**Hand-over after the visit to the industrial fire brigade**

They protect tank farms and warehouses and no longer want crews near roofs that may fall or tanks that may burst. They need a remote-controlled tracked firefighting robot. We would build 40 a year.

**Transport**
- Bed 3.0 x 1.8 m, water jet pointing forward; at most 2.0 m high with aerials.
- At most 2.3 t ready for work.

**Water**
- Their pumps feed it through three 80 mm hoses with Machino male ends, at up to 16 bar.
- At least 120 L/s with 10 bar at the nozzle, as straight jet or fog, changed remotely.
- Aim 90° to each side, and from 25° below level to 80° above, with 10 bar usable in every aim.
- The operator must be able to shed the hoses remotely and drive away.

**Driving**
- 10 km/h on the flat, 30° slopes, turning on the spot.
- Broken ground, and debris 200 mm high and 600 mm wide between the tracks.
- Four hours at full power without refuelling or recharging.
- 15 kN line pull at the front; 20 kN on a towing or lashing point.
- A firefighter will step up on its front: 1 kN.

**Conditions**
- Outdoors, wet, -20 to 40 °C, with radiant heat from the fire.
- Control from 800 m; if the link drops, everything that moves must stop.

**Cost and making**
- Works cost of 70,000 euro each, and no more than 15,000 euro of tooling in all.
- We are a plate and sheet-metal fabricator with a small machine shop. We have no press tools or moulds, and castings come from outside. Two fitters assemble each machine, so large units should be finished on the bench.

**Design reasoning**

**What the jet and the slope ask for**

A 65 mm bore has 3,318 mm². At 10 bar water leaves at 44.7 m/s, so it passes 148 L/s in theory, which leaves room for losses above 120. At 16 bar the reaction is 2 x 1.6 MPa x 3,318 mm² = 10.6 kN; I use 10.7. That is about half the robot's weight, and it shapes the machine as much as driving does.

At the 2.3 t limit, a 30° slope takes 11.3 kN plus about 1.6 kN of rolling drag: 12.9 kN at the tracks.

For energy I compare batteries with diesel. Four hours at 46 kW is 184 kWh, about 1.2 t of cells at 0.15 kWh/kg. Engine, pumps and 80 L of fuel come to some 370 kg. Diesel wins on mass. It burns about 14 L/h at full power, so 80 L lasts over five hours.

**Four short tracks**

Two long tracks need half as many motors, but on rubble the whole machine balances on one edge. I choose four pods that each rock 20° either way on a plain pivot, stopped by polyurethane buffers. All four are built from the same pieces.

An axle right across the machine at pivot height, 185 mm, would block the debris channel. So each pod has a stub axle on a hanger, and the belly stays at 250 mm. The stub is 60 mm 42CrMo4. If two pods carry the robot, each takes 11.3 kN at 149 mm from the flange: 1.68 kN m, or 79 MPa.

Hydraulic wheel motors give 600 N m each at a pitch radius of 160 mm, 15 kN in all, against 12.9. Turning on the spot is harder. The free pods centre their load under the pivots, 0.535 m from the middle, so at a friction of 0.7 the ground resists with 0.7 x 22.6 x 0.535 = 8.5 kN m. The motors give 4 x 3.75 x 0.685 = 10.3. Each 32 cm³ pump at 2,700 rpm feeds one side with 86 L/min, which gives about 12 km/h.

A pod is a 12.7 mm inner plate that carries motor and pivot tube, and a 9.5 mm outer plate, joined by spacers and axles. Plates are laser-cut S355; wheels and axles are turned C45. Idler and rollers share one axle, bearing and seal set. The idler draws back 32 mm, so that the track's horns can pass over it when a track is changed.

**A frame with the water inside it**

Two 12.7 mm rails and four cross plates are notched into each other, so they locate themselves for welding. The space between belly and floor is 160 mm deep. One DN150 pipe is 168 mm outside and doesn't fit; two DN100 pipes do, and carry 120 L/s at 6.5 m/s. They are 304, as they stand wet.

At each end they enter a 152.4 mm box header. Its flat 12.7 mm walls see 1.6 x 139.7² / (2 x 12.7²) = 97 MPa of bending and 8 of tension at 16 bar. Headers are welded and tested on the bench, shimmed between the rails and joined to the pipes by bolted couplings.

At the rear, three bought ball-lock couplings carry the Machino sockets. One actuator moves a fork that opens all three. I let them open only without pressure, because a charged hose would whip.

**Where the monitor stands**

On the roof it would see all round. But the roof is at 1,275 mm and the elevation axis stands 363 above its seat, so a level jet would push at 1,638 mm and tip the robot far too easily. So the monitor stands on a low deck in front, with its elevation axis at 878 mm. That nearly halves the jet's lever. The price is a hood behind it, so beyond 100° of slew the nozzle must first be raised.

Slew and elevation use the same swivel. A hydraulic rotary drive would need hoses across the slew joint and a valve to hold position. A worm holds by itself. The gearmotor gives 4.8 N m x 72 x 0.45 = 155 N m at 9°/s. The jet passes through both axes, so the motor meets only weight and friction: some 20 kg with its water, at 250 mm, is 49 N m. The crossed-roller bearing is rated at 96 kN static; I estimate an equivalent load of 50.

The curved waterways are the only pieces that justify patterns, so turret and elbow are sand-cast A356. Swivel housings, spindles and barrel are turned or milled from 6061, which needs no tooling. A sleeve on the barrel moves 50 mm: forward it gathers the sheet of water into a jet, drawn back it lets it spread as fog.

**Hood, heat and services**

A glass-fibre hood needs moulds and dislikes radiant heat. Folded 1.9 mm steel needs neither tool nor mould, and its facets suit a brake. The deck, which gets stepped on, is 3 mm. Side panels carry no lead or hose: switches and couplers sit in pockets held by the frame.

Engine and pumps lie lengthwise, with the tanks beside the pumps. The fan blows forward through the cooler, so the engine bay gets outside air first. Carrying off 45 kW with 1.3 m³/s warms the air by 29 K. A spray head and two mist nozzles wet the robot from its own water.

Each pod gets two pressure hoses, a drain, a brake line and a sensor lead. They pass through guarded openings in the cross plates and hang slack before the motor. The monitor's cables hang in loops long enough for its whole travel.

Two 30 A relays in series feed the monitor's motors, the camera head, the actuators and the coils of pumps, brakes and winch, 20 A in all. The cooling fan's 35 A would overload them, so it has a contactor of its own on the sheet beside the cooler, with its coil behind the same relays. Loss of radio, the key or a stop button opens them; the pumps go to zero, the spring brakes close, and camera head and fan lose their supply.

**Assembly and service**

The frame is welded and painted, and takes the waterway. Pods are built on the bench, slid onto their stubs and capped. Then come batteries, tanks and valves, the joined engine and pumps, the cooler, deck, winch and monitor, and last the hood. The bonnet lifts 50° on gas struts; the side panels unscrew.

**Check against the brief**

- Transport size: met without the legs. 2,582 mm with the jet level and forward, 1,606 over the pivots' grease nipples, 1,750 with aerials. Folded, the legs may add 418 mm to the length; to be checked.
- Mass: 2,000 kg by design. Even if all fuel and oil came on top it would be about 2.15 t, before legs and reducing valve; to be weighed with them.
- 120 L/s at 10 bar: not shown yet. The area gives 148 in theory, so the nozzle needs a discharge coefficient of at least 0.81. The waterway may lose 6 of the 16 bar, with 16.6 m/s in the monitor's 96 mm bores; that loss is to be worked out, and both are to be tested.
- Jet and fog: to be tested.
- Aiming angles: met, 170° each way and -30 to +90°.
- 10 bar in every aim: missed. A level jet at 16 bar pushes 10.7 kN, while tracks on wet ground hold 0.5 x 19.6 = 9.8. A jet to the side pushes 0.9 m ahead of the middle, so it swings the robot round sooner, and the free pods let the body rear about the rear pivots. The controller therefore allows 8 bar for a level shot to the side and 7 for the lowest. Only the controller enforces this; there is no relief valve. It needs hydraulic legs ahead of and behind the pods, and a pressure-reducing valve that holds the nozzle to 7 bar until they stand on the ground, and then to 10. Still to be worked out are the legs' reach and grip for 10 bar in every aim, a place for the valve, as DN100 flanges are 220 mm across and the space under the floor is 160 deep, and how both keep within the 0.15 t left under the mass limit. These and the grippier tread asked for below are still missing from the model that follows, which can't be released without them.
- Hose connections: met, three DN80 Machino sockets on couplings rated for 16 bar; the waterway is to be pressure-tested.
- Shedding hoses: provided for, but only once the supply is shut and vented; the brigade must say whether that is enough. That one 500 N actuator frees all three sleeves while the hoses drag on them is to be tested.
- Speed: met, about 12 km/h. Slope: 15 kN covers the 12.9 only if all four tracks pull. The lower pods carry more, so their motors' share, against 600 N m rated and 850 at peak, is to be worked out from the centre of mass; grip and stability are to be tested. On wet ground, at 0.5, grip is missed, as the slope takes tan 30° = 0.58: the tracks need a grippier tread, to be proved on a wet ramp and in turning. Turning: to be tested, with about 20% in hand before rolling drag.
- Debris: met, 250 mm clear over the 600 width. Broken ground: to be tested.
- Four hours: met, over five by the fuel sum above.
- 15 kN pull: met by the winch's rating on the first rope layer; its mounting is to be tested. Above about 10 kN the robot itself slides, so it must be anchored by its rear eyes; we have to ask the brigade if anchoring suits them.
- 20 kN eye: 29 MPa beside its hole; the weld is to be tested.
- 1 kN step: to be tested.
- Wet, temperature and radiant heat: to be tested.
- 800 m: the radio is rated for 1,000; to be tested on site. Stop on link loss: provided for tracks, monitor, winch, actuators, camera head, cooling fan and engine, to be tested.
- Works cost and tooling: not costed; both are to be added up against 70,000 and 15,000 euro before release. Sheet bodywork, only two castings, four like pods and one swivel used twice serve it.

design.py (build123d, millimetres) builds the pieces and their assembly, and ends with product, the parts list, where each made piece names the folder of its shop programs. Its other words: bodies: what moves as one, the first standing still; joins: how the copies of a body hold; joints: a tree, each at 0 in the pose drawn; stops: copies that meet at the end of a range; loops: pins that close a linkage; couples: gears, screws, belts and cables; rolls: how it runs on the floor; cables: drawn only; order: each copy with the way it comes from, and how far; show: about six seconds of the product at work; along: threaded on before the wire is fixed; yearly: how many are made in a year; spec: the ratings, loads, sizes and flows of such a product; drives: what moves each axis; tools: tool points with their payload. Part 1 of 6:

FILE: design.py
"""Four-track diesel firefighting robot: x forward, y to its left, z up."""
import math
from bisect import bisect
from contextlib import contextmanager
from functools import cache

from build123d import *


def polar(r, degrees):
    return r * math.cos(math.radians(degrees)), r * math.sin(math.radians(degrees))


def ring_of(pcd, count, first=0):
    return [polar(pcd / 2, first + 360 * k / count) for k in range(count)]


def corners(x, y, centre=(0, 0)):
    return [(centre[0] + a * x / 2, centre[1] + b * y / 2) for a in SIDES for b in SIDES]


# Stock thicknesses
SKIN, SHEET, PLATE_5, PLATE_6, PLATE_8, PLATE_10, PLATE_13, PLATE_16, PLATE_19, PLATE_25 = 1.9, 3.04, 4.76, 6.35, 7.94, 9.53, 12.7, 15.88, 19.05, 25.4
MESH = 1.21
EDGE_BREAK = 0.3  # on the cut edges of panels and plates that a hand meets
BEND_RADIUS = {MESH: 1.6, SKIN: 2.5, SHEET: 4, PLATE_5: 6}
CLEAR = {3: 3.4, 4: 4.5, 5: 5.5, 6: 6.6, 8: 9, 10: 11, 12: 13.5, 16: 17.5, 20: 22}  # clearance holes, ISO 273
PITCH = {3: 0.5, 4: 0.7, 5: 0.8, 6: 1, 8: 1.25, 10: 1.5, 12: 1.75, 16: 2, 20: 2.5}
SIDES = (-1, 1)  # right, left

# Pods: u runs from the pivot toward the sprocket, w up, v outward from the robot's middle
PIVOT_X, PIVOT_Z, ROCK = 535, 185, 20
TRACK_V, TRACK_W, TRACK_LINKS, BAND, TREAD = 685, 230, 33, 22, 18
CORD = 15.4  # the steel cords lie so far inside the band
SPROCKET_U, SPROCKET_R, SPROCKET_TEETH, TOOTH_TIP = 430, 145, 14, 162
IDLER, IDLER_R, IDLER_HOLES = (-293, -25), 120, 45
ROLLER, ROLLER_R, ROLLER_HOLES = (160, -45), 100, 36
SMALL_ROLLER, SMALL_ROLLER_R = (15, -100), 45
WHEEL_W, WHEEL_BEARING = 44, (25, 52, 15)  # 6205
NAVE_L, NAVE_D, NAVE_SEAT, LIP_SEAL_W = 144, 73, 68, 7  # bearings 115 apart: a skid turn puts 3.5 kN on each, of 7.8 static
BEARING_FLOAT = 0.5  # behind the outer ring of a wheel's second bearing
SEAL_LAND, LIP_LEAD, FLINGER_D, FLINGER_GAP = 35, 3, 43, 2  # the lip seal's lead-in to ISO 6194-1
INNER_V, OUTER_V = 540, 766
POD_GAP = OUTER_V - INNER_V - PLATE_13
SPACERS, SPACER_D = [(-135, 23), (-135, -98), (260, 51), (271, -81)], 28.575
AXLE_D, AXLE_TAP, AXLE_CAP = 31.75, 36, (62, 20)
TAKE_UP, SLACKEN = 15, 32  # of the idler; drawn right back, it lets the track's horns pass over it
SLIDER, LUG, LUG_U, PUSH_W, PUSH_H = (52, 18, 96), (24, 100), -243, 32, 11
PIVOT_D, BUSH_D, BUSH_L, BUSH_FLANGE, TUBE_D = 60, 70, 50, 4, 88.9
TUBE_L = OUTER_V + PLATE_10 + 1 - INNER_V
STUB_FLANGE_D, STUB_FLANGE_T, STUB_PCD, STUB_SPIGOT, GREASE_WAY = 130, 16, 100, 12, 76
CAP_D, CAP_T, CAP_PCD = 100, 12, 40
PEG, PEG_D, PEG_L = (165, 56), 44.45, 62  # 15 kN when the pod stands on one end
MOTOR_D, MOTOR_V, MOTOR_FLANGE_D, MOTOR_FLANGE_T, MOTOR_PCD = 176, 420, 276, 15, 226
HUB_PILOT, HUB_PCD = 80, 116
SPROCKET_PACK = PLATE_16 + 2 * PLATE_13
HUB_V = TRACK_V - SPROCKET_PACK / 2
PORT_V, PORT_ANGLE, LINE_ANGLE = (478, 516), 30, 70
FITTING_H, FITTING_L, FITTING_TURN = 24, 60, 20
GUARD_R, GUARD_W, GUARD_LEG = 122, 82, 30
POD_RIB_KNEE, POD_RIB_END = 260, (-60, 12)

BELLY_Z, FRAME_TOP = 250, 420
FRAME_BOTTOM, FLOOR_Z = BELLY_Z + PLATE_10, FRAME_TOP + PLATE_8
RAIL_Y, RAIL_REAR = 212, -965
NOSE_X = 1063
NOSE_PLATE_X = NOSE_X - SHEET - PLATE_16
CROSS_X = [s * PIVOT_X + d for s in SIDES for d in (-68, 68)]
HANGER_V, HANGER_W, HANGER_LOW = INNER_V - BUSH_FLANGE - STUB_FLANGE_T, 170, 105
BEAM, BEAM_L = (50.8, 76.2), 1400
BEAM_Z = FRAME_TOP - BEAM[1]
BUFFER_D = 50
BUFFER_U = PEG[0] * math.cos(math.radians(ROCK)) - PEG[1] * math.sin(math.radians(ROCK))
BUFFER_H = BEAM_Z - PIVOT_Z - PEG[0] * math.sin(math.radians(ROCK)) - PEG[1] * math.cos(math.radians(ROCK)) - PEG_D / 2
HOSE_WAY = (385, 340)  # y and z of the hoses' way through the cross plates
PIPE_D, PIPE_WALL, PIPE_Y, PIPE_Z = 114.3, 3, 105, 337  # DN100
SILL, SILL_X = (38.1, 76.2), (-760, 630)
POST, POST_WALL, POST_X, ARM = 38.1, 3, (-466, 520), 25.4
HOSE_HOLE_X = -85
TOW_L, TOW_W, TOW_D, TOW_HOLE, TOW_REAR, TOW_FRONT_Z = 135, 50, 76, 32, (-880, 312), 275  # for a 3.25 t shackle
CROSS_WAY, FLOOR_WAY, LOOM_WAY, LOOM_AT = (130, 70, 30), (56, 160, 10), (330, 50, 12), (260, 471)  # openings with an edge guard: length, width, corner

# Waterway
HEADER, HEADER_WALL, HEADER_R, PORT_DROP = 152.4, PLATE_13, 16, 40
HEADER_BOLTS, SADDLE_Y = corners(190, 100), 100
SHIM, PIPE_STUB_L, PIPE_GAP = 1.21, 100, 5  # the shims are chosen to fill what a welded header leaves between the rails
HEADER_L = 2 * (RAIL_Y - SHIM - PLATE_13)
MANIFOLD_X, COLLECTOR_X = -850, 915
INLET_D, INLET_BORE, INLET_Y, INLET_THREAD, INLET_L = 88.9, 78, (-135, 0, 135), 87.88, 30  # DN80, G3
SOCKET_D, SOCKET_Z, SOCKET_END, PLUG_Z, BALL_Z, PLUG_END = 104, 12, 104, 36, 53, 170  # along an inlet, from the manifold's wall
FORK_W, FORK_COLLAR_D, FORK_COLLAR_L = 113, 126, 12
NIPPLE_HEX, NIPPLE_L, MIST_Z, MIST_L = 8, 20, 10, 70
FLANGE_D, FLANGE_T, FLANGE_PCD, STUD_IN, STUD_OUT = 285, 25, 240, 19, 42  # DN150 PN16
RELEASE_STROKE, SLEEVE_STROKE, ROD_Z, ACTUATOR_L, ROD_OUT = 30, 50, 20, 60, 6  # an actuator is so much longer than its stroke
RELEASE_FEET, SLEEVE_FEET = (corners(26, 50, (ACTUATOR_L + stroke - 22, 0)) for stroke in (RELEASE_STROKE, SLEEVE_STROKE))
RELEASE_X = MANIFOLD_X - 116
GUIDE, GUIDE_X, GUIDE_Y, GUIDE_BORE, PIN_D, PIN_L = 31.75, (-60, 40), 100, 19.5, 19.05, 170
GUIDE_Z = HEADER / 2 + GUIDE / 2

# Power unit and electrics
ENGINE_X, CRANK_Z, MOUNT_H = -290, 650, 64
ENGINE_FEET = corners(450, 510, (375, 0))
FOOT_Z = FLOOR_Z + MOUNT_H - CRANK_Z
BELL_D, BELL_PILOT, BELL_SPIGOT, BELL_PCD, COUPLING_PCD = 356, 314.32, 6, 333, 200  # SAE 5 housing, SAE 6.5 flywheel
PUMP_L, PUMP_PILOT, PUMP_PILOT_L, PUMP_SHAFT_L, PUMP_BOLTS = 425, 101.6, 9.7, 41, [(-73, 0), (73, 0)]  # SAE J744 B
GEAR_PUMP, GEAR_PUMP_TOP, TOOL_VALVE, TOOL_VALVE_BOLTS = (397, 455), 70, (54, 84, 80), [(0, -52), (0, 52)]
DUCT_X, DUCT_Y, DUCT_Z, DUCT_BOLT = 140, 195, 280, 40  # the flanges of silencer and air cleaner on the engine
STAY_X, STAY_Y, STAY_Z = {-1: 400, 1: 280}, 108, 170  # and the feet of their stays on the block
STAY_BOLTS = {side: [(STAY_Z, x + d) for d in (-24, 24)] for side, x in STAY_X.items()}
TANK, TANK_AT, OIL_H, FUEL_H = (442, 304), (-541, 279), 770, 670  # spots on a tank are given for the left one
EXPANSION, EXPANSION_WINDOW = (280, 420, 90), 200  # the step on the oil tank's back: width, height, depth
EXPANSION_Z = OIL_H - 12 - EXPANSION[1] / 2
TANK_BOLTS = [(TANK[0] / 2 + 14, y) for y in (-130, 0, 130)] + [(x, TANK[1] / 2 + 14) for x in (-200, -20, 160)]
TANK_PORTS, FILLER_AT, FILLER_D = {"feed": (175, -105), "return": (-135, 0)}, (-150, -98), 60.3
HATCH_AT, HATCH_D, HATCH_HOLE, HATCH_SCREWS = (90, 35), 190, 130, ring_of(164, 6)
DRAIN_AT, DRAIN_D, TANK_BAFFLE_Y = (-165, 0), 32, 50
SUCTION_D, SUCTION_Y, SUCTION_Z, SUCTION_OUT, SUCTION_TAIL = 48, 100, 85, 35, 80  # DN40: 0.8 m/s at 54 L/min, below the oil's level
CASE_D, LEAK_D, TAIL_L = 34, 16, 35  # DN25 and DN10
TAILS = {"case": (CASE_D, (-119, -TANK[1] / 2, 430), (0, -1, 0)), "right": (LEAK_D, (41, -TANK[1] / 2, 445), (0, -1, 0)), "left": (LEAK_D, (TANK[0] / 2, 36, 270), (1, 0, 0))}  # below the oil's level
SUCTION_AT = (TANK_AT[0] - TANK[0] / 2 - SUCTION_OUT, TANK_AT[1] + SUCTION_Y, FLOOR_Z + PLATE_5 + SUCTION_Z)
SUCTION_RISE = math.degrees(math.atan2(CRANK_Z - SUCTION_AT[2], SUCTION_AT[1]))
COOLER_X, COOLER_T, COOLER_FEET, COOLER_PORT_Z, FAN_Z = 502, 105, [(45, -355), (45, 355)], (27, 573), 300
COOLER_RIM, SHROUD_PLAY = (632, 500), (0.5, 2)  # inside the rim, and the shroud's room in it, across and up
SHROUD, SHROUD_LAP, SHROUD_SCREW_X, SHROUD_SCREW_Z = (COOLER_RIM[0] - SHROUD_PLAY[0], COOLER_RIM[1] - SHROUD_PLAY[1], 52), 25, 12, (-170, 170)
FAN_X, FAN_HOLE, FAN_T, FAN_PLUG_Y, FAN_BOLTS = COOLER_X + SHROUD_LAP - SHROUD[2], 456, 50, 255, corners(440, 440)
TILT_SENSOR_AT, TILT_SENSOR_H, TILT_SENSOR_FEET = (410, 245), 28, [(0, -38), (0, 38)]
VALVE, VALVE_AT, VALVE_FEET = (130, 160, 120), (-215, HOSE_WAY[0]), [(0, -92), (0, 92)]
BATTERY, BATTERY_AT, PAD_T, PAD_SQUEEZE = (242, 175, 190), (226, -400), 6, 1
STRAP_BOLT = BATTERY[0] + 20
EARTH_AT, EARTH_LUG_L, EARTH_LUG_T, EARTH_LUG_D = (150, -265), 40, 3, 12  # the frame's earth point, masked against paint
BOX, BOX_AT, BOX_FEET = (400, 180, 100), (205, 400), [(-215, 0), (215, 0)]
BOX_SCREWS = corners(BOX[0] - 22, BOX[1] - 22)
BOX_GLANDS = [(y, z) for z in (32, 72) for y in (-54, -18, 18, 54)]  # in each end
BOARD, BOARD_AT, BOARD_Z = (220, 160), (-67, 0), 14
BOARD_HOLES = corners(BOARD[0] - 10, BOARD[1] - 10) + [(-8, -56), (14, 56)]
PLUGS = {"inlet": (-94, 70), "stop": (-58, 70), "aux": (-22, 70), "sensors": (24, 70), "monitor": (70, 70), "actuators": (100, -4), "link": (100, 26), "valves": (-82, -70), "outputs": (14, -70)}  # first pins
PLUG_PITCH = 5.08
MODULE_X, MODULE_H, MODULE_FEET = (72, 132), 18, [(0, -58), (0, 58)]
CONTACTOR_AT, CONTACTOR_FEET = (575, 450), [(-55, 0), (55, 0)]
FAN_CONTACTOR_AT, FAN_CONTACTOR_FEET = (420, 860), [(-31, 0), (31, 0)]  # y and z on the bulkhead
WINCH_X, WINCH_Y, WINCH_Z, DRUM_R = 1135, 75, 345, 27
WINCH_FEET = corners(124, 140, (WINCH_Y, 0))

# Hood: x and z on the side, or y and z on the front
HALF = 550
INSIDE = HALF - SKIN
HEM_Z, ROOF_Z, APEX_X, ROOF_FALL, ROOF_END, SEAM = 425, 1275, -540, 8.2, 545, 2
REAR = [(-930, ROOF_Z), (-975, 1240), (-975, 645), (-772, 428)]
REAR_SEAM = [(-855, ROOF_Z), (-855, 695), (-625, 474), (-625, HEM_Z)]
FRONT_FOOT, FRONT_TOP, COWL_TOP, PROW, CREASE_Z = (665, 530), (612, 915), (600, 1075), (673, 880), 1027
RETURN = 27  # the front panel wraps so far round the corner
SCOOP, SCOOP_Y, SCOOP_BACK = [(-440, 1075), (234, 1075), (234, 1122), (-417, 1217)], 495, (-345, 1098)
VENT, VENT_SLOPES, VENT_H = [(288, 912), (473, 829), (503, 600), (77, 626)], (66, 70, 62, 46), 55
VENT_WINDOWS = [[(296, 878, 14), (398, 830, 14), (314, 660, 10), (152, 670, 14)], [(423, 800, 2), (455, 636, 3), (372, 660, 3)]]
PATCH, PATCH_ROWS, PATCH_COLUMNS, PATCH_LEAN = (-232, 676), 11, 9, 0.72
POCKET, POCKET_FRAME, POCKET_D, POCKET_RIM = (246, 154), (310, 222), 52, INSIDE - 1
POCKET_AT, POCKET_STAY_L, POCKET_BOLTS = (POST_X[0] - POST / 2 - ARM - POCKET[0] / 2 - SKIN, 894), 260, [(0, -115), (0, 115)]
RATING_PLATE, RATING_PLATE_AT = (176, 108, 0.8), (-754, 1214)
POCKET_SCREWS = corners(POCKET_FRAME[0] - 26, POCKET_FRAME[1] - 26)
POCKET_HOLES, POCKET_TAIL, POCKET_ACCESS = [(-50, -5), (45, 36), (60, -36)], 42, 12
SIDE_SCREWS, POST_SCREWS, CHEEK_SCREW = [(x, 482) for x in (-564, 10, 530)], list(zip(POST_X, (1066, 911))), (-648, 455)
LEDGE, LEDGE_X, LEDGE_OUT = (31.75, PLATE_5), (-625, 650), 12
RIB, RIB_W = [(-440, 1060), (228, 1060), (494, 940)], 28  # inside each side panel
TAB, TAB_LAP, PANEL_TABS, CHEEK_TABS = (50, 40), 12, (770, 1210), (860, 1120)  # they interlock at the panel's rear edge
FRONT_SCREWS = [(517, 877), (279, 862), (45, 849), (521, 585)]
SLOT_Y, SLOT_Z, SLOT_H, SLOT_PITCH, SLOT_DROP = (485, 182), 829, 29, 58.5, 18
TRIANGLE = [(141, 805), (66, 770), (82, 604)]
WEDGE = [(461, 1020), (88, 936), (82, 925), (462, 966)]
COWL_LAMP, CHEEK_LAMP, CHEEK_MIST, CHEEK_HOLE, STRIP_Y = (504, 997), (-928, 1167), (-912, 1045), (-926, 780), 398
REAR_LAMPS, REAR_CAMERA, REAR_STOP = [(-440, 1120), (440, 1120)], (0, 1170), (-440, 960)
HINGE_Y, BOW, BOW_X = (-450, -150, 150, 450), (25.4, 38.1), (-5, 465)
LID, LID_X = (260, 720), -715
LID_SCREWS = corners(LID[0] - 24, LID[1] - 120)
ANTENNA, ANTENNA_H = (-865, 420), 475
STACK, STACK_FOOT, STACK_TOP, STACK_D, TAILPIPE_D = (98, -208), 1150, 1285, 101.6, 76.2
SPRAY, ROOF_SENSOR, CAMERA_GLAND = (55, 50), (370, 350), (175, -10)  # the spray head stands outside the sweep of the camera's housings
KNUCKLE, BONNET_OPEN, HINGE_BEAM_X = 11, 50, -562
LATCH_Y, CAM_L, CAP_REACH = 461, 32, 32  # a quarter-turn latch under each front post's cap
STRUT_Z, STRUT_PIN_D, STRUT_PIN_L, EYE_D, EYE_W = 1033, 22.225, 32, 10, 12
BULKHEAD_X, BULKHEAD_TOP, BULKHEAD_SCREWS = POST_X[1] - POST / 2, 1115, (560, 800, 1060)
BULKHEAD_WAYS = {"Loom guard": ((160, 56, 12), (416, 472)), "Lead guard": ((90, 36, 12), (450, 601))}
DECK_Z, SHOULDER_X, SHOULDER_Y, SKIRT_Z, PLINTH_Y, NOSE_CORNER = 515, 800, 450, 417, 180, (250, 438)
NOSE_SENSORS, LAMP_AT, LAMP_H, AIMING_GLAND = [(-134, 472), (134, 472)], (800, 325), 62, (835, 208)
DECK_GLANDS = [(775, -130), (775, 130), (1025, 150), (992, 158)]  # slew motor, turret, and the winch's two leads

# Monitor
SLEW_X, SLEW_Z, SLEW_CLOCK, SLEW_RANGE = COLLECTOR_X, 580, -22.5, 170
LIFT_X, LIFT_Y, LIFT_Z, ELEVATION, ELEVATION_RANGE = 990, 80, 878, 37, (-30, 90)
BORE, TUBE_R, BEND_R, TURRET_FLANGE_T = 96, 59, 60.5, 18
SPIGOT_D, SPIGOT_PLAY, SPIGOT_L, FLANGE_SPIGOT_L, WELD_BEVEL, FOOT_BORE_Z = 110, 0.3, 26, 9, 10, 8  # the castings' ends, welded from inside
BASE_NECK, GASKET_T, GASKET_SQUEEZE = 164, 2, 0.4
SWIVEL_D, SWIVEL_PCD, HOUSING_H, SWIVEL_CAP_H, SPINDLE_H, SPINDLE_D = 204, 188, 58, 20, 86, 151
SWIVEL_SCREWS = [polar(SWIVEL_PCD / 2, a) for a in (52, 82, 112, 208, 258, 308)]
STOP_MARGIN = 10  # degrees from the lug at the end of a range to its stop screw; they meet 3 beyond the range
STOP_SCREWS = [polar(SWIVEL_PCD / 2, a - SLEW_CLOCK) for a in (0, ELEVATION_RANGE[1] - ELEVATION_RANGE[0] + 2 * STOP_MARGIN)]
SWIVEL_BEARING, BEARING_Z = (140, 175, 18), 54  # crossed rollers, static rating 96 kN; jet and pressure equal 50
SEAL_D, SEAL_Z, SEAL_DEPTH, CHAMBER_D, CHAMBER_Z = 112, (7, 18), 2.5, 152, 22
SEAL_LEAD, SEAL_LEAD_ANGLE = 2, 18  # lead-ins to ISO 3601-2, wider at the mouth than the free ring
WEEP_D, WEEP_Z, WEEP_FLOOR = 4, sum(SEAL_Z) / 2, 3.2
FACE_SEAL, FACE_SEAL_DEPTH = (126, 4), 3.1
GEAR_MODULE, WHEEL_TEETH, WHEEL_FACE, WHEEL_BORE, BACKLASH, THROAT_R = 2, 72, 16, 120, 0.3, 12.5
WORM_D, WORM_L, WORM_Z, WORM_END = 22, 40, 37, 90
CRANK_END, CRANK_HEX, WORM_SEAL = 111, (10, 14), 88
WORM_X, WORM_LEAD = (GEAR_MODULE * WHEEL_TEETH + WORM_D) / 2, math.pi * GEAR_MODULE
WORM_BEARING, WORM_SHOULDER = (12, 28, 8), 52  # 7001
BOSS_X, BOSS_Y, BOSS_THREAD, BOSS_BORE, PLUG_H = 104, 86, 20, 25, 9
GEARMOTOR_D, GEARMOTOR_L, GEARMOTOR_Y, GEARMOTOR_PILOT, GEARMOTOR_FLANGE = 70, 115, 100, 26, 8
GEARMOTOR_SCREWS, ADAPTER_SCREWS, ADAPTER_SEAT, ADAPTER_TAP = corners(58, 58), ring_of(40, 4, 45), 8.5, 14
KEY, KEY_Z, KEY_DEPTH, KEY_WAY, TANG = (10, 8, 20), 43.5, 5, 3.3, (4, 10)
NUT_THREAD, NUT_PITCH, NUT_D, NUT_H, NUT_FLANGE = 120, 2, 142, 10, 5.5  # M120 x 2
NUT_COLLAR_D, WHEEL_RECESS = 128, (129, 4)  # the nut's collar reaches into the worm wheel
JUNCTION_SCREWS = [(-75, -82), (8, -82)]
ELBOW = [(-70, -148, -14, -68, 68), (15, -153, -10, -74, 74), (60, -156, -7, -80, 80), (104, -138, -4, -80, 80), (148, -100, 28, -74, 74), (180, -68, 58, -65, 65), (196, -62, 62, -62, 62)]
ELBOW_WALL, ELBOW_END = 7, ELBOW[-1][0]
PAD_AT, PAD_Z, GAUGE_AT, GAUGE_Z, BRACKET_H = (-5, -82), 90, (135, -48), 84, 94
BARREL_X, BARREL_D, BARREL_END, BARREL_THREAD, THREAD_L, BARREL_FLAT = 206, 140, 390, 116, 22, 63
JET_GAP, MOUTH_D, BAFFLE_D, BAFFLE_CONE, BAFFLE_END = 8.7, 132, 116, 30, 424  # the gap equals a 65 mm bore
COLLAR_X, COLLAR_D, COLLAR_T, COLLAR_PCD, SLEEVE_D, SLEEVE_END = 340, 184, 24, 163, 178, 442
TAIL_X, TAIL_D, BAND_X, GUIDE_BAND = 296, 149, (299, 380), (1.5, 5.6)  # the sleeve's tail, and the two bands that it slides on

# Camera head
CAMERA_X, CAMERA_Z, CAMERA_FOOT, CAMERA_POSTS, CAMERA_POST_D = 440, 1158, 192, 164, 25.4
FLARE, FLARE_H, PEDESTAL_D, PEDESTAL_H, INLET_X, INLET_Z = ((152, 34), (134, 52)), 56, 132, 94, 88, 10  # the flare's width and corner, below and above
HEAD, HEAD_LID, TILT_Z, TRUNNION_D = (156, 160, 146), 18, 86, 46
HOUSING, HOUSING_X, HOUSING_Y, SHADE_T, WINDOW_D = 116, (-95, 129), 88, 4, 60
FACE_SCREWS = corners(88, 88)


# ---------------------------------------------------------------- modelling helpers
def both_ways(half):
    """The whole of an outline that is symmetric about its second axis."""
    return half + [(-p[0], *p[1:]) for p in reversed(half) if p[0]]


def outline(points, plane=Plane.XY):
    """A sketch through the points; a third number rounds that corner."""
    with BuildSketch(plane) as sketch:
        Polygon(*[p[:2] for p in points], align=None)
        for p in points:
            if len(p) > 2:
                fillet(sketch.vertices().sort_by_distance(p[:2])[0], p[2])
    return sketch.sketch


def turned(points, plane=Plane.XY, mode=Mode.ADD):
    """Revolves (radius, height) points about the plane's normal."""
    half = Plane(plane.origin, x_dir=plane.x_dir, z_dir=-plane.y_dir)
    revolve(outline(points, half), Axis(plane.origin, plane.z_dir), mode=mode)


def groove(r, floor, z, width=4):
    """The corners of a groove in a profile that rises."""
    return [(r, z - width / 2), (floor, z - width / 2), (floor, z + width / 2), (r, z + width / 2)]


def prism(points, z0, z1, plane=Plane.XY, mode=Mode.ADD):
    extrude(outline(points, plane.offset(z0)), z1 - z0, dir=plane.z_dir, mode=mode)


def block(x0, x1, y0, y1, z0, z1, r=0, plane=Plane.XY, mode=Mode.ADD):
    prism([(x, y, r) if r else (x, y) for x, y in ((x0, y0), (x1, y0), (x1, y1), (x0, y1))], z0, z1, plane, mode)


def rounds(d, spots, z0, z1, plane=Plane.XY, mode=Mode.ADD):
    with BuildSketch(plane.offset(z0)) as sketch:
        with Locations(*spots):
            Circle(d / 2)
    extrude(sketch.sketch, z1 - z0, dir=plane.z_dir, mode=mode)


def holes(d, spots, z0=-200, z1=200, plane=Plane.XY):
    rounds(d, spots, z0, z1, plane, Mode.SUBTRACT)


def slots(length, width, spots, z0=-200, z1=200, plane=Plane.XY, angle=0):
    with BuildSketch(plane.offset(z0)) as sketch:
        with Locations(*spots):
            SlotOverall(length, width, rotation=angle)
    extrude(sketch.sketch, z1 - z0, dir=plane.z_dir, mode=Mode.SUBTRACT)


def tapped(d, spots, depth, plane=Plane.XY):
    """Blind threads into the face that the plane lies on, drilled three pitches deeper."""
    core, end = (d - PITCH[d]) / 2, -depth - 3 * PITCH[d]
    for spot in spots:
        turned([(0, 0), (d / 2, 0), (d / 2, -depth), (core, -depth), (core, end), (0, end - 0.6 * core)], plane.shift_origin(plane.from_local_coords(spot)), Mode.SUBTRACT)


def face_at(origin, normal, x=None):
    return Plane(origin, x_dir=x or ((0, 1, 0) if abs(normal[0]) > 0.9 else (1, 0, 0)), z_dir=normal)


def underside(z=0):
    return face_at((0, 0, z), (0, 0, -1))


MID = [(0, 0)]
ALONG_X = Plane.YZ  # sketch y, z; heights are x
ALONG_Y = Plane.ZX  # sketch z, x; heights are y
SIDE_VIEW = Plane.XZ  # sketch x, z; heights are -y


def slab(length, width, z0, z1, r=0, plane=Plane.XY, mode=Mode.ADD, at=(0, 0)):
    block(at[0] - length / 2, at[0] + length / 2, at[1] - width / 2, at[1] + width / 2, z0, z1, r, plane, mode)


def box_tube(width, height, wall, z0, z1, plane=Plane.XY, r=None):
    r = r or 2 * wall
    slab(width, height, z0, z1, r, plane)
    slab(width - 2 * wall, height - 2 * wall, z0, z1, r - wall, plane, Mode.SUBTRACT)


def pipe(d, a, b, mode=Mode.ADD):
    a, b = Vector(a), Vector(b)
    rounds(d, MID, 0, (b - a).length, Plane(a, z_dir=b - a), mode)


def shifted(spots, by):
    return [(p[0] + by[0], p[1] + by[1]) for p in spots]


def handed(spots, side):
    return [(x, side * y) for x, y in spots]


def grown(points, gaps):
    """A convex outline with each edge moved outward by its gap."""
    flat = [Vector(*p[:2]) for p in points]
    return [(p.X, p.Y) for p in inset(flat, normal_of(flat), [-g for g in gaps])[0]]


def sleeve(outer, inner, length):
    with BuildPart() as p:
        turned([(inner / 2, 0), (outer / 2, 0), (outer / 2, length), (inner / 2, length)])
    return p.part


def hexagon(flats, z0, z1, plane=Plane.XY, mode=Mode.ADD):
    prism(ring_of(flats / math.cos(math.pi / 6), 6), z0, z1, plane, mode)


def normal_of(points):
    return sum((a.cross(b) for a, b in zip(points, points[1:] + points[:1])), Vector()).normalized()


def facet_plane(points, inside):
    """The plane of a facet, facing away from a point inside."""
    points = [Vector(p) for p in points]
    normal = normal_of(points)
    return Plane(points[0], z_dir=normal if normal.dot(points[0] - Vector(inside)) > 0 else -normal)


def inset(points, normal, gaps):
    """A facet with each edge moved inward by its gap, and the ends of each edge."""
    inward = [normal.cross(b - a).normalized() for a, b in zip(points, points[1:] + points[:1])]
    ends = []
    for k, p in enumerate(points):
        (m, d), (n, e) = (inward[k - 1], gaps[k - 1]), (inward[k], gaps[k])
        c = m.dot(n)
        ends.append([p + m * d, p + n * e] if c > 0.985 and d != e else [p + (m + n) * (d / (1 + c))] if d == e else [p + (m * (d - c * e) + n * (e - c * d)) / (1 - c * c)])
    return [p for end in ends for p in end], [(a[-1], b[0]) for a, b in zip(ends, ends[1:] + ends[:1])]


def folded(facets, t, inside, meets=(), bevel=0, behind=False):
    """Sheet of thickness t behind the facets. Each facet is bent from the first earlier one that shares an edge
    with it; at other shared edges, and at those of the facets that it meets, it is trimmed for a corner weld.
    Its rim is broken by bevel on the outside; behind: its free edges on the inside too."""
    r, count, skins = BEND_RADIUS[t], len(facets), []
    for facet in [*facets, *meets]:
        points, normal = [Vector(p) for p in facet], facet_plane(facet, inside).z_dir
        skins.append((points if normal_of(points).dot(normal) > 0 else points[::-1], normal))
    edges = [list(zip(points, points[1:] + points[:1])) for points, _ in skins]
    gaps, bends, covered = [[0] * len(e) for e in edges], {}, set()
    for j in range(len(skins)):
        for i in range(min(j, count)):
            for k, m in [(k, m) for k, e in enumerate(edges[i]) for m, f in enumerate(edges[j]) if (e[0] - f[1]).length + (e[1] - f[0]).length < 0.01]:
                way = (edges[i][k][1] - edges[i][k][0]).normalized()
                angle = math.atan2(skins[i][1].cross(skins[j][1]).dot(way), skins[i][1].dot(skins[j][1]))
                bent = j < count and j not in bends
                gaps[i][k] = gaps[j][m] = (r * bent + t * (angle > 0)) * math.tan(abs(angle) / 2) + 0.02 * (not bent)
                if bent:
                    bends[j] = (i, k, m, way, angle)
                if bent or angle < 0:
                    covered |= {(i, k), (j, m)}
    flats = [inset(points, normal, gap) for (points, normal), gap in zip(skins[:count], gaps)]
    solids = [Solid.extrude(Face(Wire.make_polygon(flat[0])), normal * -t) for flat, (_, normal) in zip(flats, skins)]
    for i, solid in enumerate(solids if bevel else []):
        rim = [solid.edges().sort_by_distance((a + b) / 2 - skins[i][1] * depth)[0]
               for k, (a, b) in enumerate(flats[i][1]) if (i, k) not in covered for depth in ((0, t) if behind and not gaps[i][k] else (0,))]
        solids[i] = solid.chamfer(bevel, None, rim) if rim else solid
    for j, (i, k, m, way, angle) in bends.items():
        (a, b), (d, c), normal = flats[i][1][k], flats[j][1][m], skins[i][1]
        relief = [t * any(o[:2] == (i, (k + step) % len(edges[i])) for o in bends.values()) for step in (-1, 1)]
        a, b = a + way * max(relief[0], (c - a).dot(way)), b + way * min(-relief[1], (d - b).dot(way))
        axis = Axis(a - normal * (r + t), way) if angle > 0 else Axis(a + normal * r, -way)
        solids.append(Solid.revolve(Face(Wire.make_polygon([a, b, b - normal * t, a - normal * t])), math.degrees(abs(angle)), axis))
    add(solids)


def break_edges(size, rim=True):
    """Chamfers the openings of a sheet, and the rim of a flat one, on both sides."""
    if size:
        cuts = [wire for face in faces() for wire in face.inner_wires()] + [face.outer_wire() for face in faces().sort_by(SortBy.AREA)[-2:] if rim]
        chamfer([edge for wire in cuts for edge in wire.edges()], size)


def section(x, y0, y1, z0, z1):
    """An ellipse across x."""
    half, high = (y1 - y0) / 2, (z1 - z0) / 2
    around = [Vector(x, (y0 + y1) / 2 + half * c, (z0 + z1) / 2 + high * s) for c, s in ring_of(2, 24, 15)]
    return Wire(Edge.make_spline(around, periodic=True, parameters=list(range(25))))


def flowing(rows, dome, wall=0):
    """A smooth body along x through the rows, domed at its start; with a wall, the room inside it."""
    rates = [[(b[i] - a[i]) / (b[0] - a[0]) for i in range(1, 5)] for a, b in zip(rows, rows[1:])]
    slopes = [[0] * 4, *([2 * p * q / (p + q) if p * q > 0 else 0 for p, q in zip(a, b)] for a, b in zip(rates, rates[1:])), [0] * 4]
    rows = [(r[0], *(v + wall * math.hypot(1, s) * way for v, s, way in zip(r[1:], slope, (1, -1, 1, -1)))) for r, slope in zip(rows, slopes)]
    start, depth, (_, y0, y1, z0, z1) = rows[0][0] + wall, dome - wall, rows[0]
    y, out = (y0 + y1) / 2, []
    for c, f in (polar(1, a) for a in range(15, 90, 15)):
        out.append((start + depth * (1 - c), y + (y0 - y) * f, y + (y1 - y) * f, z0 * f, z1 * f))
    rows[0] = (start + depth, *rows[0][1:])
    for i in range(14):
        x = rows[0][0] + (rows[-1][0] - rows[0][0]) * i / 13
        k = min(bisect([r[0] for r in rows], x), len(rows) - 1) - 1
        h = rows[k + 1][0] - rows[k][0]
        t = (x - rows[k][0]) / h
        out.append((x, *((1 + 2 * t) * (1 - t) ** 2 * a + t * (1 - t) ** 2 * h * p + t * t * (3 - 2 * t) * b + t * t * (t - 1) * h * q
                         for a, b, p, q in zip(rows[k][1:], rows[k + 1][1:], slopes[k], slopes[k + 1]))))
    return Solid.make_loft([section(*row) for row in out])


# ---------------------------------------------------------------- standard parts
HEX_HEADS = {6: (10, 4), 8: (13, 5.3), 10: (16, 6.4), 12: (18, 7.5), 16: (24, 10), 20: (30, 12.5)}
CAP_HEADS = {3: (5.5, 2.5), 4: (7, 3), 5: (8.5, 4), 6: (10, 5), 8: (13, 6), 10: (16, 8), 12: (18, 10)}
WASHERS = {8: (24, 8.4, 2), 16: (50, 17, 3)}  # ISO 7093
BUTTON_HEADS = {4: (7.6, 2.2, 2.5), 5: (9.5, 2.75, 3), 6: (10.5, 3.3, 4), 8: (14, 4.4, 5), 10: (17.5, 5.5, 6)}


def shank(d, length):
    lead = min(0.6, 0.12 * d)
    return [(0, -length), (d / 2 - lead, -length), (d / 2, lead - length), (d / 2, 0)]


@cache
def make_hex_bolt(d, length):
    flats, head = HEX_HEADS[d]
    with BuildPart() as p:
        turned([*shank(d, length), (flats / 2, 0), (0.58 * flats, 0.15 * head), (0.58 * flats, 0.85 * head), (flats / 2, head), (0, head)])
        hexagon(flats, -length, head, mode=Mode.INTERSECT)
    return p.part


@cache
def make_cap_screw(d, length):
    head, key = CAP_HEADS[d]
    with BuildPart() as p:
        turned([*shank(d, length), (head / 2, 0), (head / 2, 0.9 * d), (head / 2 - 0.1 * d, d), (0, d)])
        hexagon(key, 0.45 * d, d, mode=Mode.SUBTRACT)
    return p.part


@cache
def make_button_screw(d, length):
    head, high, key = BUTTON_HEADS[d]
    with BuildPart() as p:
        turned([*shank(d, length), (head / 2, 0), (head / 2, 0.15 * high), (0.4 * head, 0.6 * high), (0.62 * key, high), (0, high)])
        hexagon(key, 0.4 * high, high, mode=Mode.SUBTRACT)
    return p.part


@cache
def make_nut(d, flats, high):
    with BuildPart() as p:
        hexagon(flats, 0, high)
        holes(d, MID)
    return p.part


@cache
def make_inner_ring(bore, outside, width):
    return sleeve(bore + 0.32 * (outside - bore), bore, width)


@cache
def make_outer_ring(bore, outside, width):
    """With its balls and seals."""
    seal, land = bore / 2 + 0.16 * (outside - bore) + 0.05, outside / 2 - 0.14 * (outside - bore)
    with BuildPart() as p:
        turned([(seal, 0.3), (land, 0.3), (land, 0), (outside / 2, 0), (outside / 2, width), (land, width), (land, width - 0.3), (seal, width - 0.3)])
    return p.part


@cache
def make_o_ring(bore, cord):
    with BuildPart() as p:
        Torus((bore + cord) / 2, cord / 2)
    return p.part


@cache
def make_set_screw(d, length):
    with BuildPart() as p:
        turned([*shank(d, length), (0, 0)])
        hexagon(d / 2, -2, 0, mode=Mode.SUBTRACT)
    return p.part


@cache
def make_flange_stud():
    with BuildPart() as p:
        turned([*shank(20, STUD_IN), (10, STUD_OUT - 1), (9, STUD_OUT), (0, STUD_OUT)])
    return p.part


@cache
def make_clinch_nut():
    with BuildPart() as p:
        turned([(3, -0.9), (4.35, -0.9), (4.35, 0), (5.5, 0), (5.5, 4), (3, 4)])
    return p.part


@cache
def make_gland():
    with BuildPart() as p:
        turned([(5, -8), (8, -8), (8, 0), (7.6, 0), (7.6, 5.5), (10.6, 5.5), (10.6, 19), (7.6, 25), (5, 25)])
        hexagon(19, 0, 3.5)
        holes(10, MID)
    return p.part


# ---------------------------------------------------------------- track pods
def track_loop(out):
    """The wire of the track's loop, so far outside its inner face."""
    (u, w), lean = IDLER, 90 + 2 * math.degrees(math.atan2(-IDLER[1], SPROCKET_U - IDLER[0]))
    big, small = SPROCKET_R + out, IDLER_R + out
    a, b = Vector(SPROCKET_U, 0), Vector(u, w)
    return Wire([
        Edge.make_line(b - Vector(0, small), a - Vector(0, big)),
        Edge.make_three_point_arc(a - Vector(0, big), a + Vector(big, 0), a + Vector(polar(big, lean))),
        Edge.make_line(a + Vector(polar(big, lean)), b + Vector(polar(small, lean))),
        Edge.make_three_point_arc(b + Vector(polar(small, lean)), b - Vector(small, 0), b - Vector(0, small))])


@cache
def make_track():
    """Rubber track 230 x 72 x 33: staggered blocks outside, guide horns and sprocket windows inside."""
    cords, half = track_loop(CORD), TRACK_W / 2
    first = cords.param_at_point((SPROCKET_U + SPROCKET_R + CORD, 0, 0))

    def link(k):  # x along the track, z across it, y outward from its inner face
        at = (first + k / TRACK_LINKS) % 1
        way = cords.tangent_at(at)
        return Plane(cords.position_at(at), x_dir=way, z_dir=(0, 0, -1)).location * Pos(0, -CORD)

    def stump(y0, x0, z0, y1, x1, z1):
        return Solid.make_loft([Wire.make_polygon([(-x, y, z[0]), (x, y, z[0]), (x, y, z[1]), (-x, y, z[1])]) for y, x, z in ((y0, x0, z0), (y1, x1, z1))], True)

    blocks = [stump(BAND - 4, 24, z0, BAND + TREAD, 15, z1) for z0, z1 in (((18, half - 1), (26, half - 16)), ((1 - half, -18), (16 - half, -26)))]
    horns = [stump(4, 17, (s * 24, s * 44), -20, 8, (s * 27, s * 38)) for s in SIDES]
    window = stump(-4, 21, (-10, 10), BAND + 2, 17, (-10, 10))
    with BuildPart() as p:
        extrude(Face(track_loop(BAND), [track_loop(0)]), half, both=True)
        add([link(k + shift) * blocks[side] for k in range(TRACK_LINKS) for side, shift in ((0, 0.25), (1, 0.75))])
        add([link(k + 0.5) * horn for k in range(TRACK_LINKS) for horn in horns])
        add([link(k) * window for k in range(TRACK_LINKS)], mode=Mode.SUBTRACT)
        holes(2 * TOOTH_TIP + 1, [(SPROCKET_U, 0)], -10, 10)  # the drive bars between the windows are left out where the teeth pass
        block(-600, 700, -PIVOT_Z - 10, -PIVOT_Z, -half, half, mode=Mode.SUBTRACT)
    return p.part


def pod_bolt_holes():
    holes(CLEAR[16], [*SPACERS, ROLLER, SMALL_ROLLER])
    slots(CLEAR[16] + TAKE_UP + SLACKEN, CLEAR[16], [(IDLER[0] + (SLACKEN - TAKE_UP) / 2, IDLER[1])])
    holes(TUBE_D + 0.4, MID)


@cache
def make_inner_plate(bevel=EDGE_BREAK):
    with BuildPart() as p:
        prism([(-385, -130, 85), (SPROCKET_U, -130), (SPROCKET_U, 98), (-385, 88, 85)], -PLATE_13 / 2, PLATE_13 / 2)
        rounds(MOTOR_FLANGE_D, [(SPROCKET_U, 0)], -PLATE_13 / 2, PLATE_13 / 2)
        pod_bolt_holes()
        holes(MOTOR_D + 0.6, [(SPROCKET_U, 0)])
        holes(12, [(SPROCKET_U + u, w) for u, w in ring_of(MOTOR_PCD, 6)])
        break_edges(bevel)
    return p.part


@cache
def make_outer_plate(bevel=EDGE_BREAK):
    with BuildPart() as p:
        prism([(-385, -137, 88), (165, -137, 60), (305, -108, 4), (305, 96, 4), (240, 66, 60), (52, 64, 20), (0, 90, 55), (-52, 64, 20), (-385, 68, 88)], -PLATE_10 / 2, PLATE_10 / 2)
        pod_bolt_holes()
        break_edges(bevel)
    return p.part


@cache
def make_pivot_tube():
    """One bore, finished after welding, seats both bushes and holds the grease between them."""
    out, seat = TUBE_D / 2, BUSH_D / 2
    half = [(seat, 1), (seat + 1, 0), (out - 1, 0), (out, 1)]
    with BuildPart() as p:
        turned(half + [(r, TUBE_L - z) for r, z in reversed(half)])
    return p.part


@cache
def make_pivot_bush():
    """Pressed in by 0.08, which closes its bore to 60 H8."""
    bore, out = PIVOT_D / 2 + 0.04, BUSH_D / 2 + 0.04
    with BuildPart() as p:
        turned([(bore + 1, BUSH_FLANGE), (42, BUSH_FLANGE), (42, 0), (out, 0), (out, 1 - BUSH_L), (out - 0.5, -BUSH_L), (bore + 1, -BUSH_L), (bore, 1 - BUSH_L), (bore, BUSH_FLANGE - 1)])
    return p.part


STUB_L = STUB_FLANGE_T + TUBE_L + 2 * BUSH_FLANGE + 0.5


@cache
def make_stub_axle():
    """Spigot and flange toward the hanger; a grease way from the cap's end."""
    r = PIVOT_D / 2 - 0.045
    with BuildPart() as p:
        turned([(0, -STUB_SPIGOT), (r - 1, -STUB_SPIGOT), (r, 1 - STUB_SPIGOT), (r, 0), (STUB_FLANGE_D / 2 - 1, 0), (STUB_FLANGE_D / 2, 1), (STUB_FLANGE_D / 2, STUB_FLANGE_T - 1), (STUB_FLANGE_D / 2 - 1, STUB_FLANGE_T),
                (r, STUB_FLANGE_T), (r, STUB_L - 2), (r - 1, STUB_L), (0, STUB_L)])
        holes(12, ring_of(STUB_PCD, 6), 0, STUB_FLANGE_T)
        tapped(8, ring_of(CAP_PCD, 6), 17, Plane.XY.offset(STUB_L))
        turned([(0, STUB_L), (4, STUB_L), (4, STUB_L - 10), (3.4, STUB_L - 10), (3.4, STUB_L - GREASE_WAY), (0, STUB_L - GREASE_WAY - 2)], mode=Mode.SUBTRACT)
        holes(5, [(STUB_L - GREASE_WAY + 8, 0)], 0, PIVOT_D, ALONG_Y)
    return p.part


@cache
def make_pivot_cap():
    with BuildPart() as p:
        turned([(0, 0), (CAP_D / 2 - 0.5, 0), (CAP_D / 2, 0.5), (CAP_D / 2, CAP_T - 4), (CAP_D / 2 - 8, CAP_T), (0, CAP_T)])
        holes(CLEAR[8], ring_of(CAP_PCD, 6))
        holes(8, MID)
    return p.part


@cache
def make_grease_nipple():
    with BuildPart() as p:
        turned([*shank(8, 6), (2.5, 0), (2.5, 6), (3.2, 8), (2, 10), (0, 10)])
        hexagon(9, 0, 4)
    return p.part


@cache
def make_stop_peg():
    with BuildPart() as p:
        rounds(PEG_D, MID, 0, PEG_L)
    return p.part


@cache
def make_buffer():
    with BuildPart() as p:
        turned([*shank(10, 12), (BUFFER_D / 2, 0), (BUFFER_D / 2, BUFFER_H - 6), (BUFFER_D / 2 - 4, BUFFER_H), (0, BUFFER_H)])
    return p.part


def tap_both_ends(length):
    tapped(16, MID, AXLE_TAP, underside())
    tapped(16, MID, AXLE_TAP, Plane.XY.offset(length))


@cache
def make_pod_spacer():
    r = SPACER_D / 2
    with BuildPart() as p:
        turned([(0, 0), (r - 1, 0), (r, 1), (r, POD_GAP - 1), (r - 1, POD_GAP), (0, POD_GAP)])
        tap_both_ends(POD_GAP)
    return p.part


BEARING_SPAN = NAVE_L - 2 * LIP_SEAL_W
OUTER_SLEEVE_L = OUTER_V - TRACK_V - BEARING_SPAN / 2
WHEEL_SHOULDER = POD_GAP - BEARING_SPAN - 2 * OUTER_SLEEVE_L


@cache
def make_wheel_axle():
    """Its seat is g6. It ends 0.3 short, so that the bolt clamps sleeves and inner rings."""
    r, seat, end = AXLE_D / 2, WHEEL_BEARING[0] / 2 - 0.01, POD_GAP - 0.3
    with BuildPart() as p:
        turned([(0, 0), (r - 1, 0), (r, 1), (r, WHEEL_SHOULDER), (seat, WHEEL_SHOULDER), (seat, end - 1), (seat - 0.6, end), (0, end)])
        tap_both_ends(end)
    return p.part


@cache
def make_middle_sleeve():
    return sleeve(AXLE_D, AXLE_D - 2 * SHEET, BEARING_SPAN - 2 * WHEEL_BEARING[2])


@cache
def make_outer_sleeve():
    """One outside each bearing is the lip seal's shaft: hardened, its land ground true to its H7 bore. Its cone leads it through the seal on the bench;
    its collar shields the lip, and spreads the bolt's 75 kN over the plate with 130 MPa at the idler's slot."""
    bore, land, collar, end = WHEEL_BEARING[0] / 2, SEAL_LAND / 2, LIP_SEAL_W + FLINGER_GAP, OUTER_SLEEVE_L
    with BuildPart() as p:
        turned([(bore + 0.3, 0), (land - LIP_LEAD / 2, 0), (land, LIP_LEAD), (land, collar - 0.7), (land + 0.7, collar), (FLINGER_D / 2, collar), (FLINGER_D / 2, end - 0.5), (FLINGER_D / 2 - 0.5, end),
                (bore + 0.3, end), (bore, end - 0.3), (bore, 0.3)])
    return p.part


@cache
def make_axle_cap():
    """Pushed over the washer of the large roller's bolt."""
    r, high, grip = AXLE_CAP[0] / 2, AXLE_CAP[1], WASHERS[16][0] / 2 - 0.1
    with BuildPart() as p:
        turned([(grip, 0), (r, 0), (r - 1, high, 3), (0, high), (0, high - 3), (grip, high - 3)])
    return p.part

def nave(outside):
    """Revolves that outside with a seat (M7) for a bearing and a lip seal in each end. The first bearing is pressed to its shoulder,
    the second, by both rings, only up to the middle sleeve, so that the axle's bolt doesn't load the balls."""
    seat, deep = (WHEEL_BEARING[1] - 0.015) / 2, LIP_SEAL_W + WHEEL_BEARING[2]
    first, second = ([(17, deep + 1), (seat - 3, deep + 1), (seat - 3, floor), (seat, floor), (seat, 1), (seat + 0.6, 0)] for floor in (deep, deep + BEARING_FLOAT))
    turned(first + outside + [(r, NAVE_L - z) for r, z in reversed(second)])


DISC_Z = (NAVE_L - WHEEL_W) / 2


@cache
def make_wheel_hub():
    """Pressed into idler or roller up to its shoulder."""
    r, seat, nose = NAVE_D / 2 - 0.5, NAVE_SEAT / 2 + 0.035, NAVE_SEAT / 2 - 0.5
    with BuildPart() as p:
        nave([(r - 1, 0), (r, 1), (r, DISC_Z), (seat, DISC_Z), (seat, DISC_Z + WHEEL_W), (nose, DISC_Z + WHEEL_W + 2), (nose, NAVE_L - 1), (nose - 1, NAVE_L)])
    return p.part


@cache
def make_lip_seal():
    r, lip, deep = (WHEEL_BEARING[1] + 0.2) / 2, SEAL_LAND / 2, LIP_SEAL_W - LIP_LEAD
    with BuildPart() as p:
        turned([(lip, 0), (r, 0), (r, LIP_SEAL_W), (r - 2, LIP_SEAL_W), (r - 2, 2), (lip + 2, 2), (lip + 2, deep), (lip, deep)])
    return p.part


def wheel(radius, lightening):
    """Runs between the track's horns."""
    seat = NAVE_SEAT / 2
    half = [(seat, 0.6), (seat + 0.6, 0), (radius - 3, 0), (radius, 3)]
    with BuildPart() as p:
        turned(half + [(r, WHEEL_W - z) for r, z in reversed(half)])
        holes(lightening, ring_of(radius + seat, 6))
    return p.part


@cache
def make_idler():
    return wheel(IDLER_R, IDLER_HOLES)


@cache
def make_roller():
    return wheel(ROLLER_R, ROLLER_HOLES)


@cache
def make_small_roller():
    """A spool: the track's horns pass in its two grooves."""
    r, neck = SMALL_ROLLER_R, SMALL_ROLLER_R - 22
    half = [(r - 3, 0), (r, 3), *groove(r, neck, DISC_Z - 11.5, 23)]
    with BuildPart() as p:
        nave(half + [(r, NAVE_L - z) for r, z in reversed(half)])
    return p.part


def hub_holes(pilot):
    holes(pilot, MID)
    holes(CLEAR[12], ring_of(HUB_PCD, 6))
    holes(44, ring_of(200, 6, 30))


@cache
def make_sprocket(bevel=EDGE_BREAK):
    with BuildPart() as p:
        with BuildSketch(Plane.XY.offset(-PLATE_16 / 2)):
            Circle(SPROCKET_R)
            with PolarLocations(0, SPROCKET_TEETH):
                add(outline([(SPROCKET_R - 4, -15), (TOOTH_TIP, -6, 4), (TOOTH_TIP, 6, 4), (SPROCKET_R - 4, 15)]))
        extrude(amount=PLATE_16)
        hub_holes(HUB_PILOT)
        break_edges(bevel)
    return p.part


@cache
def make_sprocket_rim():
    """One on each side of the sprocket carries the track's band."""
    with BuildPart() as p:
        rounds(2 * SPROCKET_R, MID, -PLATE_13 / 2, PLATE_13 / 2)
        hub_holes(HUB_PILOT + 0.2)
    return p.part


@cache
def make_tension_slider():
    with BuildPart() as p:
        block(-SLIDER[0], SLIDER[1], -SLIDER[2] / 2, SLIDER[2] / 2, 0, PLATE_16, 3)
        holes(CLEAR[16], MID)
    return p.part


@cache
def make_tension_lug():
    with BuildPart() as p:
        prism([(0, -LUG[1] / 2), (LUG[0], -LUG[1] / 2, 6), (LUG[0], LUG[1] / 2, 6), (0, LUG[1] / 2)], -PLATE_16 / 2, PLATE_16 / 2)
        holes(10, [(PUSH_H, s * PUSH_W) for s in SIDES])
    return p.part


@cache
def make_motor_guard():
    inner, outer = GUARD_R, GUARD_R + PLATE_5
    with BuildPart() as p:
        with BuildSketch(Plane.XY.offset(-GUARD_W / 2)):
            Circle(outer)
            Circle(inner, mode=Mode.SUBTRACT)
            split(bisect_by=Plane.YZ)
            with Locations(*[(-GUARD_LEG / 2, s * (inner + outer) / 2) for s in SIDES]):
                Rectangle(GUARD_LEG, PLATE_5)
        extrude(amount=GUARD_W)
    return p.part


@cache
def make_pod_rib(bevel=EDGE_BREAK):
    """Carries the guard's lower leg on past the pivot, and makes an angle of the inner plate, from which the sprocket stands 139 off.
    19 kN on a sprocket, a corner pushed against a wall, give at most 170 MPa in plate and rib; they yield at 40 kN."""
    start = SPROCKET_U - GUARD_LEG
    with BuildPart() as p:
        prism([(POD_RIB_END[0], 0), (start, 0), (start, GUARD_W), (POD_RIB_KNEE, GUARD_W, 100), (*POD_RIB_END, 6)], -PLATE_8 / 2, PLATE_8 / 2)
        break_edges(bevel)
    return p.part


MOTOR_FACE = INNER_V + PLATE_13
PORT_R = MOTOR_D / 2 - 6


@cache
def make_travel_motor():
    """Radial-piston wheel motor with brake: z = 0 is its flange's seat, its ports lie toward +y."""
    r, back, nose = MOTOR_D / 2, MOTOR_V - MOTOR_FACE, HUB_V - MOTOR_FACE - 21
    with BuildPart() as p:
        turned([(0, back), (r - 6, back), (r, back + 6), (r, back + 20), (r - 3, back + 22), (r, back + 24), (r, 0), (MOTOR_FLANGE_D / 2, 0), (MOTOR_FLANGE_D / 2, MOTOR_FLANGE_T), (96, MOTOR_FLANGE_T),
                (96, 50), (70, 72), (70, nose), (30, nose), (30, 0), (0, 0)])
        holes(CLEAR[12], ring_of(MOTOR_PCD, 6, 30), 0, MOTOR_FLANGE_T)
        block(-r, r, PORT_R, r, back + 30, -18, mode=Mode.SUBTRACT)
        holes(26.4, [(v - MOTOR_FACE, 0) for v in PORT_V], PORT_R - 18, PORT_R, ALONG_Y)  # G3/4
    return p.part


@cache
def make_travel_motor_hub():
    face = HUB_V - MOTOR_FACE
    with BuildPart() as p:
        turned([(0, 0), (29.95, 0), (29.95, face - 20), (72, face - 20), (72, face), (HUB_PILOT / 2 - 0.03, face), (HUB_PILOT / 2 - 0.03, face + SPROCKET_PACK + 1), (HUB_PILOT / 2 - 1, face + SPROCKET_PACK + 2), (0, face + SPROCKET_PACK + 2)])
        holes(12, ring_of(HUB_PCD, 6), face - 20, face)
    return p.part


@cache
def make_hose_fitting():
    """G3/4 banjo elbow; its swaged hose end lies along x."""
    tail = face_at((0, 0, FITTING_H), (1, 0, 0))
    with BuildPart() as p:
        turned([(0, -14), (13.2, -14), (13.2, 0), (16, 0), (16, FITTING_H + 13), (0, FITTING_H + 13)])
        hexagon(24, FITTING_H + 13, FITTING_H + 19)
        turned([(0, 0), (11, 0), (11, 26), (14, 26), (14, FITTING_L), (0, FITTING_L)], tail)
        holes(14, MID, -14, FITTING_H + 8)
        holes(12, MID, 0, FITTING_L, tail)
    return p.part


# ---------------------------------------------------------------- frame
LAP_Z = (FRAME_BOTTOM + FRAME_TOP) / 2  # rails and cross plates are halved into each other here


@cache
def make_rail(bevel=EDGE_BREAK):
    with BuildPart() as p:
        prism([(RAIL_REAR, FRAME_BOTTOM, 20), (NOSE_PLATE_X, FRAME_BOTTOM), (NOSE_PLATE_X, FRAME_TOP), (RAIL_REAR, FRAME_TOP, 20)], -PLATE_13 / 2, PLATE_13 / 2)
        for x in CROSS_X:
            block(x - PLATE_10 / 2 - 0.15, x + PLATE_10 / 2 + 0.15, LAP_Z, FRAME_TOP, -10, 10, mode=Mode.SUBTRACT)
        slots(150, 60, [(x, LAP_Z) for x in (-300, 0, 300)])
        holes(CLEAR[12], [spot for x in (MANIFOLD_X, COLLECTOR_X) for spot in shifted(HEADER_BOLTS, (x, PIPE_Z))])
        break_edges(bevel)
    return p.part


@cache
def make_cross_plate(bevel=EDGE_BREAK):
    end, notch = HANGER_V - PLATE_25, HANGER_V - BEAM[0]
    lap = [(RAIL_Y - 0.15, FRAME_BOTTOM), (RAIL_Y - 0.15, LAP_Z), (RAIL_Y + PLATE_13 + 0.15, LAP_Z), (RAIL_Y + PLATE_13 + 0.15, FRAME_BOTTOM)]
    with BuildPart() as p:
        prism(both_ways([*lap, (350, FRAME_BOTTOM, 40), (450, HANGER_LOW + 20, 20), (end, HANGER_LOW + 20), (end, BEAM_Z), (notch, BEAM_Z), (notch, FRAME_TOP)]), -PLATE_10 / 2, PLATE_10 / 2)
        holes(PIPE_D + 3, [(s * PIPE_Y, PIPE_Z) for s in SIDES])
        for s in SIDES:
            slab(*CROSS_WAY[:2], -PLATE_10, PLATE_10, CROSS_WAY[2], mode=Mode.SUBTRACT, at=(s * HOSE_WAY[0], HOSE_WAY[1]))
        holes(50, [(0, PIPE_Z)])
        break_edges(bevel)
    return p.part


@cache
def make_edge_guard(length, width, r, t):
    """A rubber channel round an opening in a plate that lies between z = -t and 0."""
    with BuildPart() as p:
        for z in (0, -t - 1.5):
            slab(length + 12, width + 12, z, z + 1.5, r + 6)
        slab(length, width, -t, 0, r)
        slab(length - 3, width - 3, -t - 1.5, 1.5, r - 1.5, mode=Mode.SUBTRACT)
    return p.part


@cache
def make_belly_plate(bevel=EDGE_BREAK):
    with BuildPart() as p:
        block(-630, 640, -RAIL_Y - 24, RAIL_Y + 24, 0, PLATE_10, 15)
        holes(30, [(x, 0) for x in (-PIVOT_X, -300, 300, PIVOT_X)])  # drains
        break_edges(bevel)
    return p.part


@cache
def make_side_beam():
    with BuildPart() as p:
        box_tube(*BEAM, PLATE_5, -BEAM_L / 2, BEAM_L / 2, ALONG_X)
        chamfer(faces().filter_by(Axis.X).edges(), EDGE_BREAK)
        holes(10, [(s * PIVOT_X + d * BUFFER_U, 0) for s in SIDES for d in SIDES], -BEAM[1], -BEAM[1] / 2 + PLATE_5)
    return p.part


@cache
def make_hanger():
    with BuildPart() as p:
        low, top = HANGER_LOW - PIVOT_Z, BEAM_Z - PIVOT_Z
        prism(both_ways([(HANGER_W / 2, low, 20), (HANGER_W / 2, top)]), -PLATE_25, 0)
        holes(PIVOT_D, MID)
        holes(CLEAR[12], ring_of(STUB_PCD, 6))
    return p.part


FLOOR_THREADS = [*(p for s in SIDES for p in handed(shifted(TANK_BOLTS, TANK_AT), s) + shifted(VALVE_FEET, (VALVE_AT[0], s * VALVE_AT[1]))),
                 *shifted(COOLER_FEET, (COOLER_X, 0)), *shifted(BOX_FEET, BOX_AT), *shifted(CONTACTOR_FEET, CONTACTOR_AT), *shifted(TILT_SENSOR_FEET, TILT_SENSOR_AT), EARTH_AT]


@cache
def make_floor(bevel=EDGE_BREAK):
    edge = INSIDE - 1.5
    with BuildPart() as p:
        prism([(-768, -edge), (686, -edge), (748, 0), (686, edge), (-768, edge)], 0, PLATE_8)
        for s in SIDES:
            slab(*FLOOR_WAY[:2], 0, PLATE_8, FLOOR_WAY[2], mode=Mode.SUBTRACT, at=(HOSE_HOLE_X, s * HOSE_WAY[0]))
        slab(560, 300, 0, PLATE_8, 30, mode=Mode.SUBTRACT, at=(100, 0))  # under the sump
        for length, width, y in ((90, 380, 0), (70, 160, -316), (70, 160, 316)):  # air for the cooler
            slab(length, width, 0, PLATE_8, 15, mode=Mode.SUBTRACT, at=(CROSS_X[-1] + 12 + length / 2, y))
        holes(DRAIN_D + 24, [q for s in SIDES for q in handed(shifted([DRAIN_AT], TANK_AT), s)])
        holes(8, FLOOR_THREADS)
        holes(CLEAR[12], shifted(ENGINE_FEET, (ENGINE_X, 0)))
        break_edges(bevel)
    return p.part


@cache
def make_nose_plate(bevel=EDGE_BREAK):
    with BuildPart() as p:
        block(-RAIL_Y - 24, RAIL_Y + 24, FRAME_BOTTOM, FRAME_TOP + 8, 0, PLATE_16, 5)
        holes(10, shifted(WINCH_FEET, (0, WINCH_Z)))
        break_edges(bevel)
    return p.part
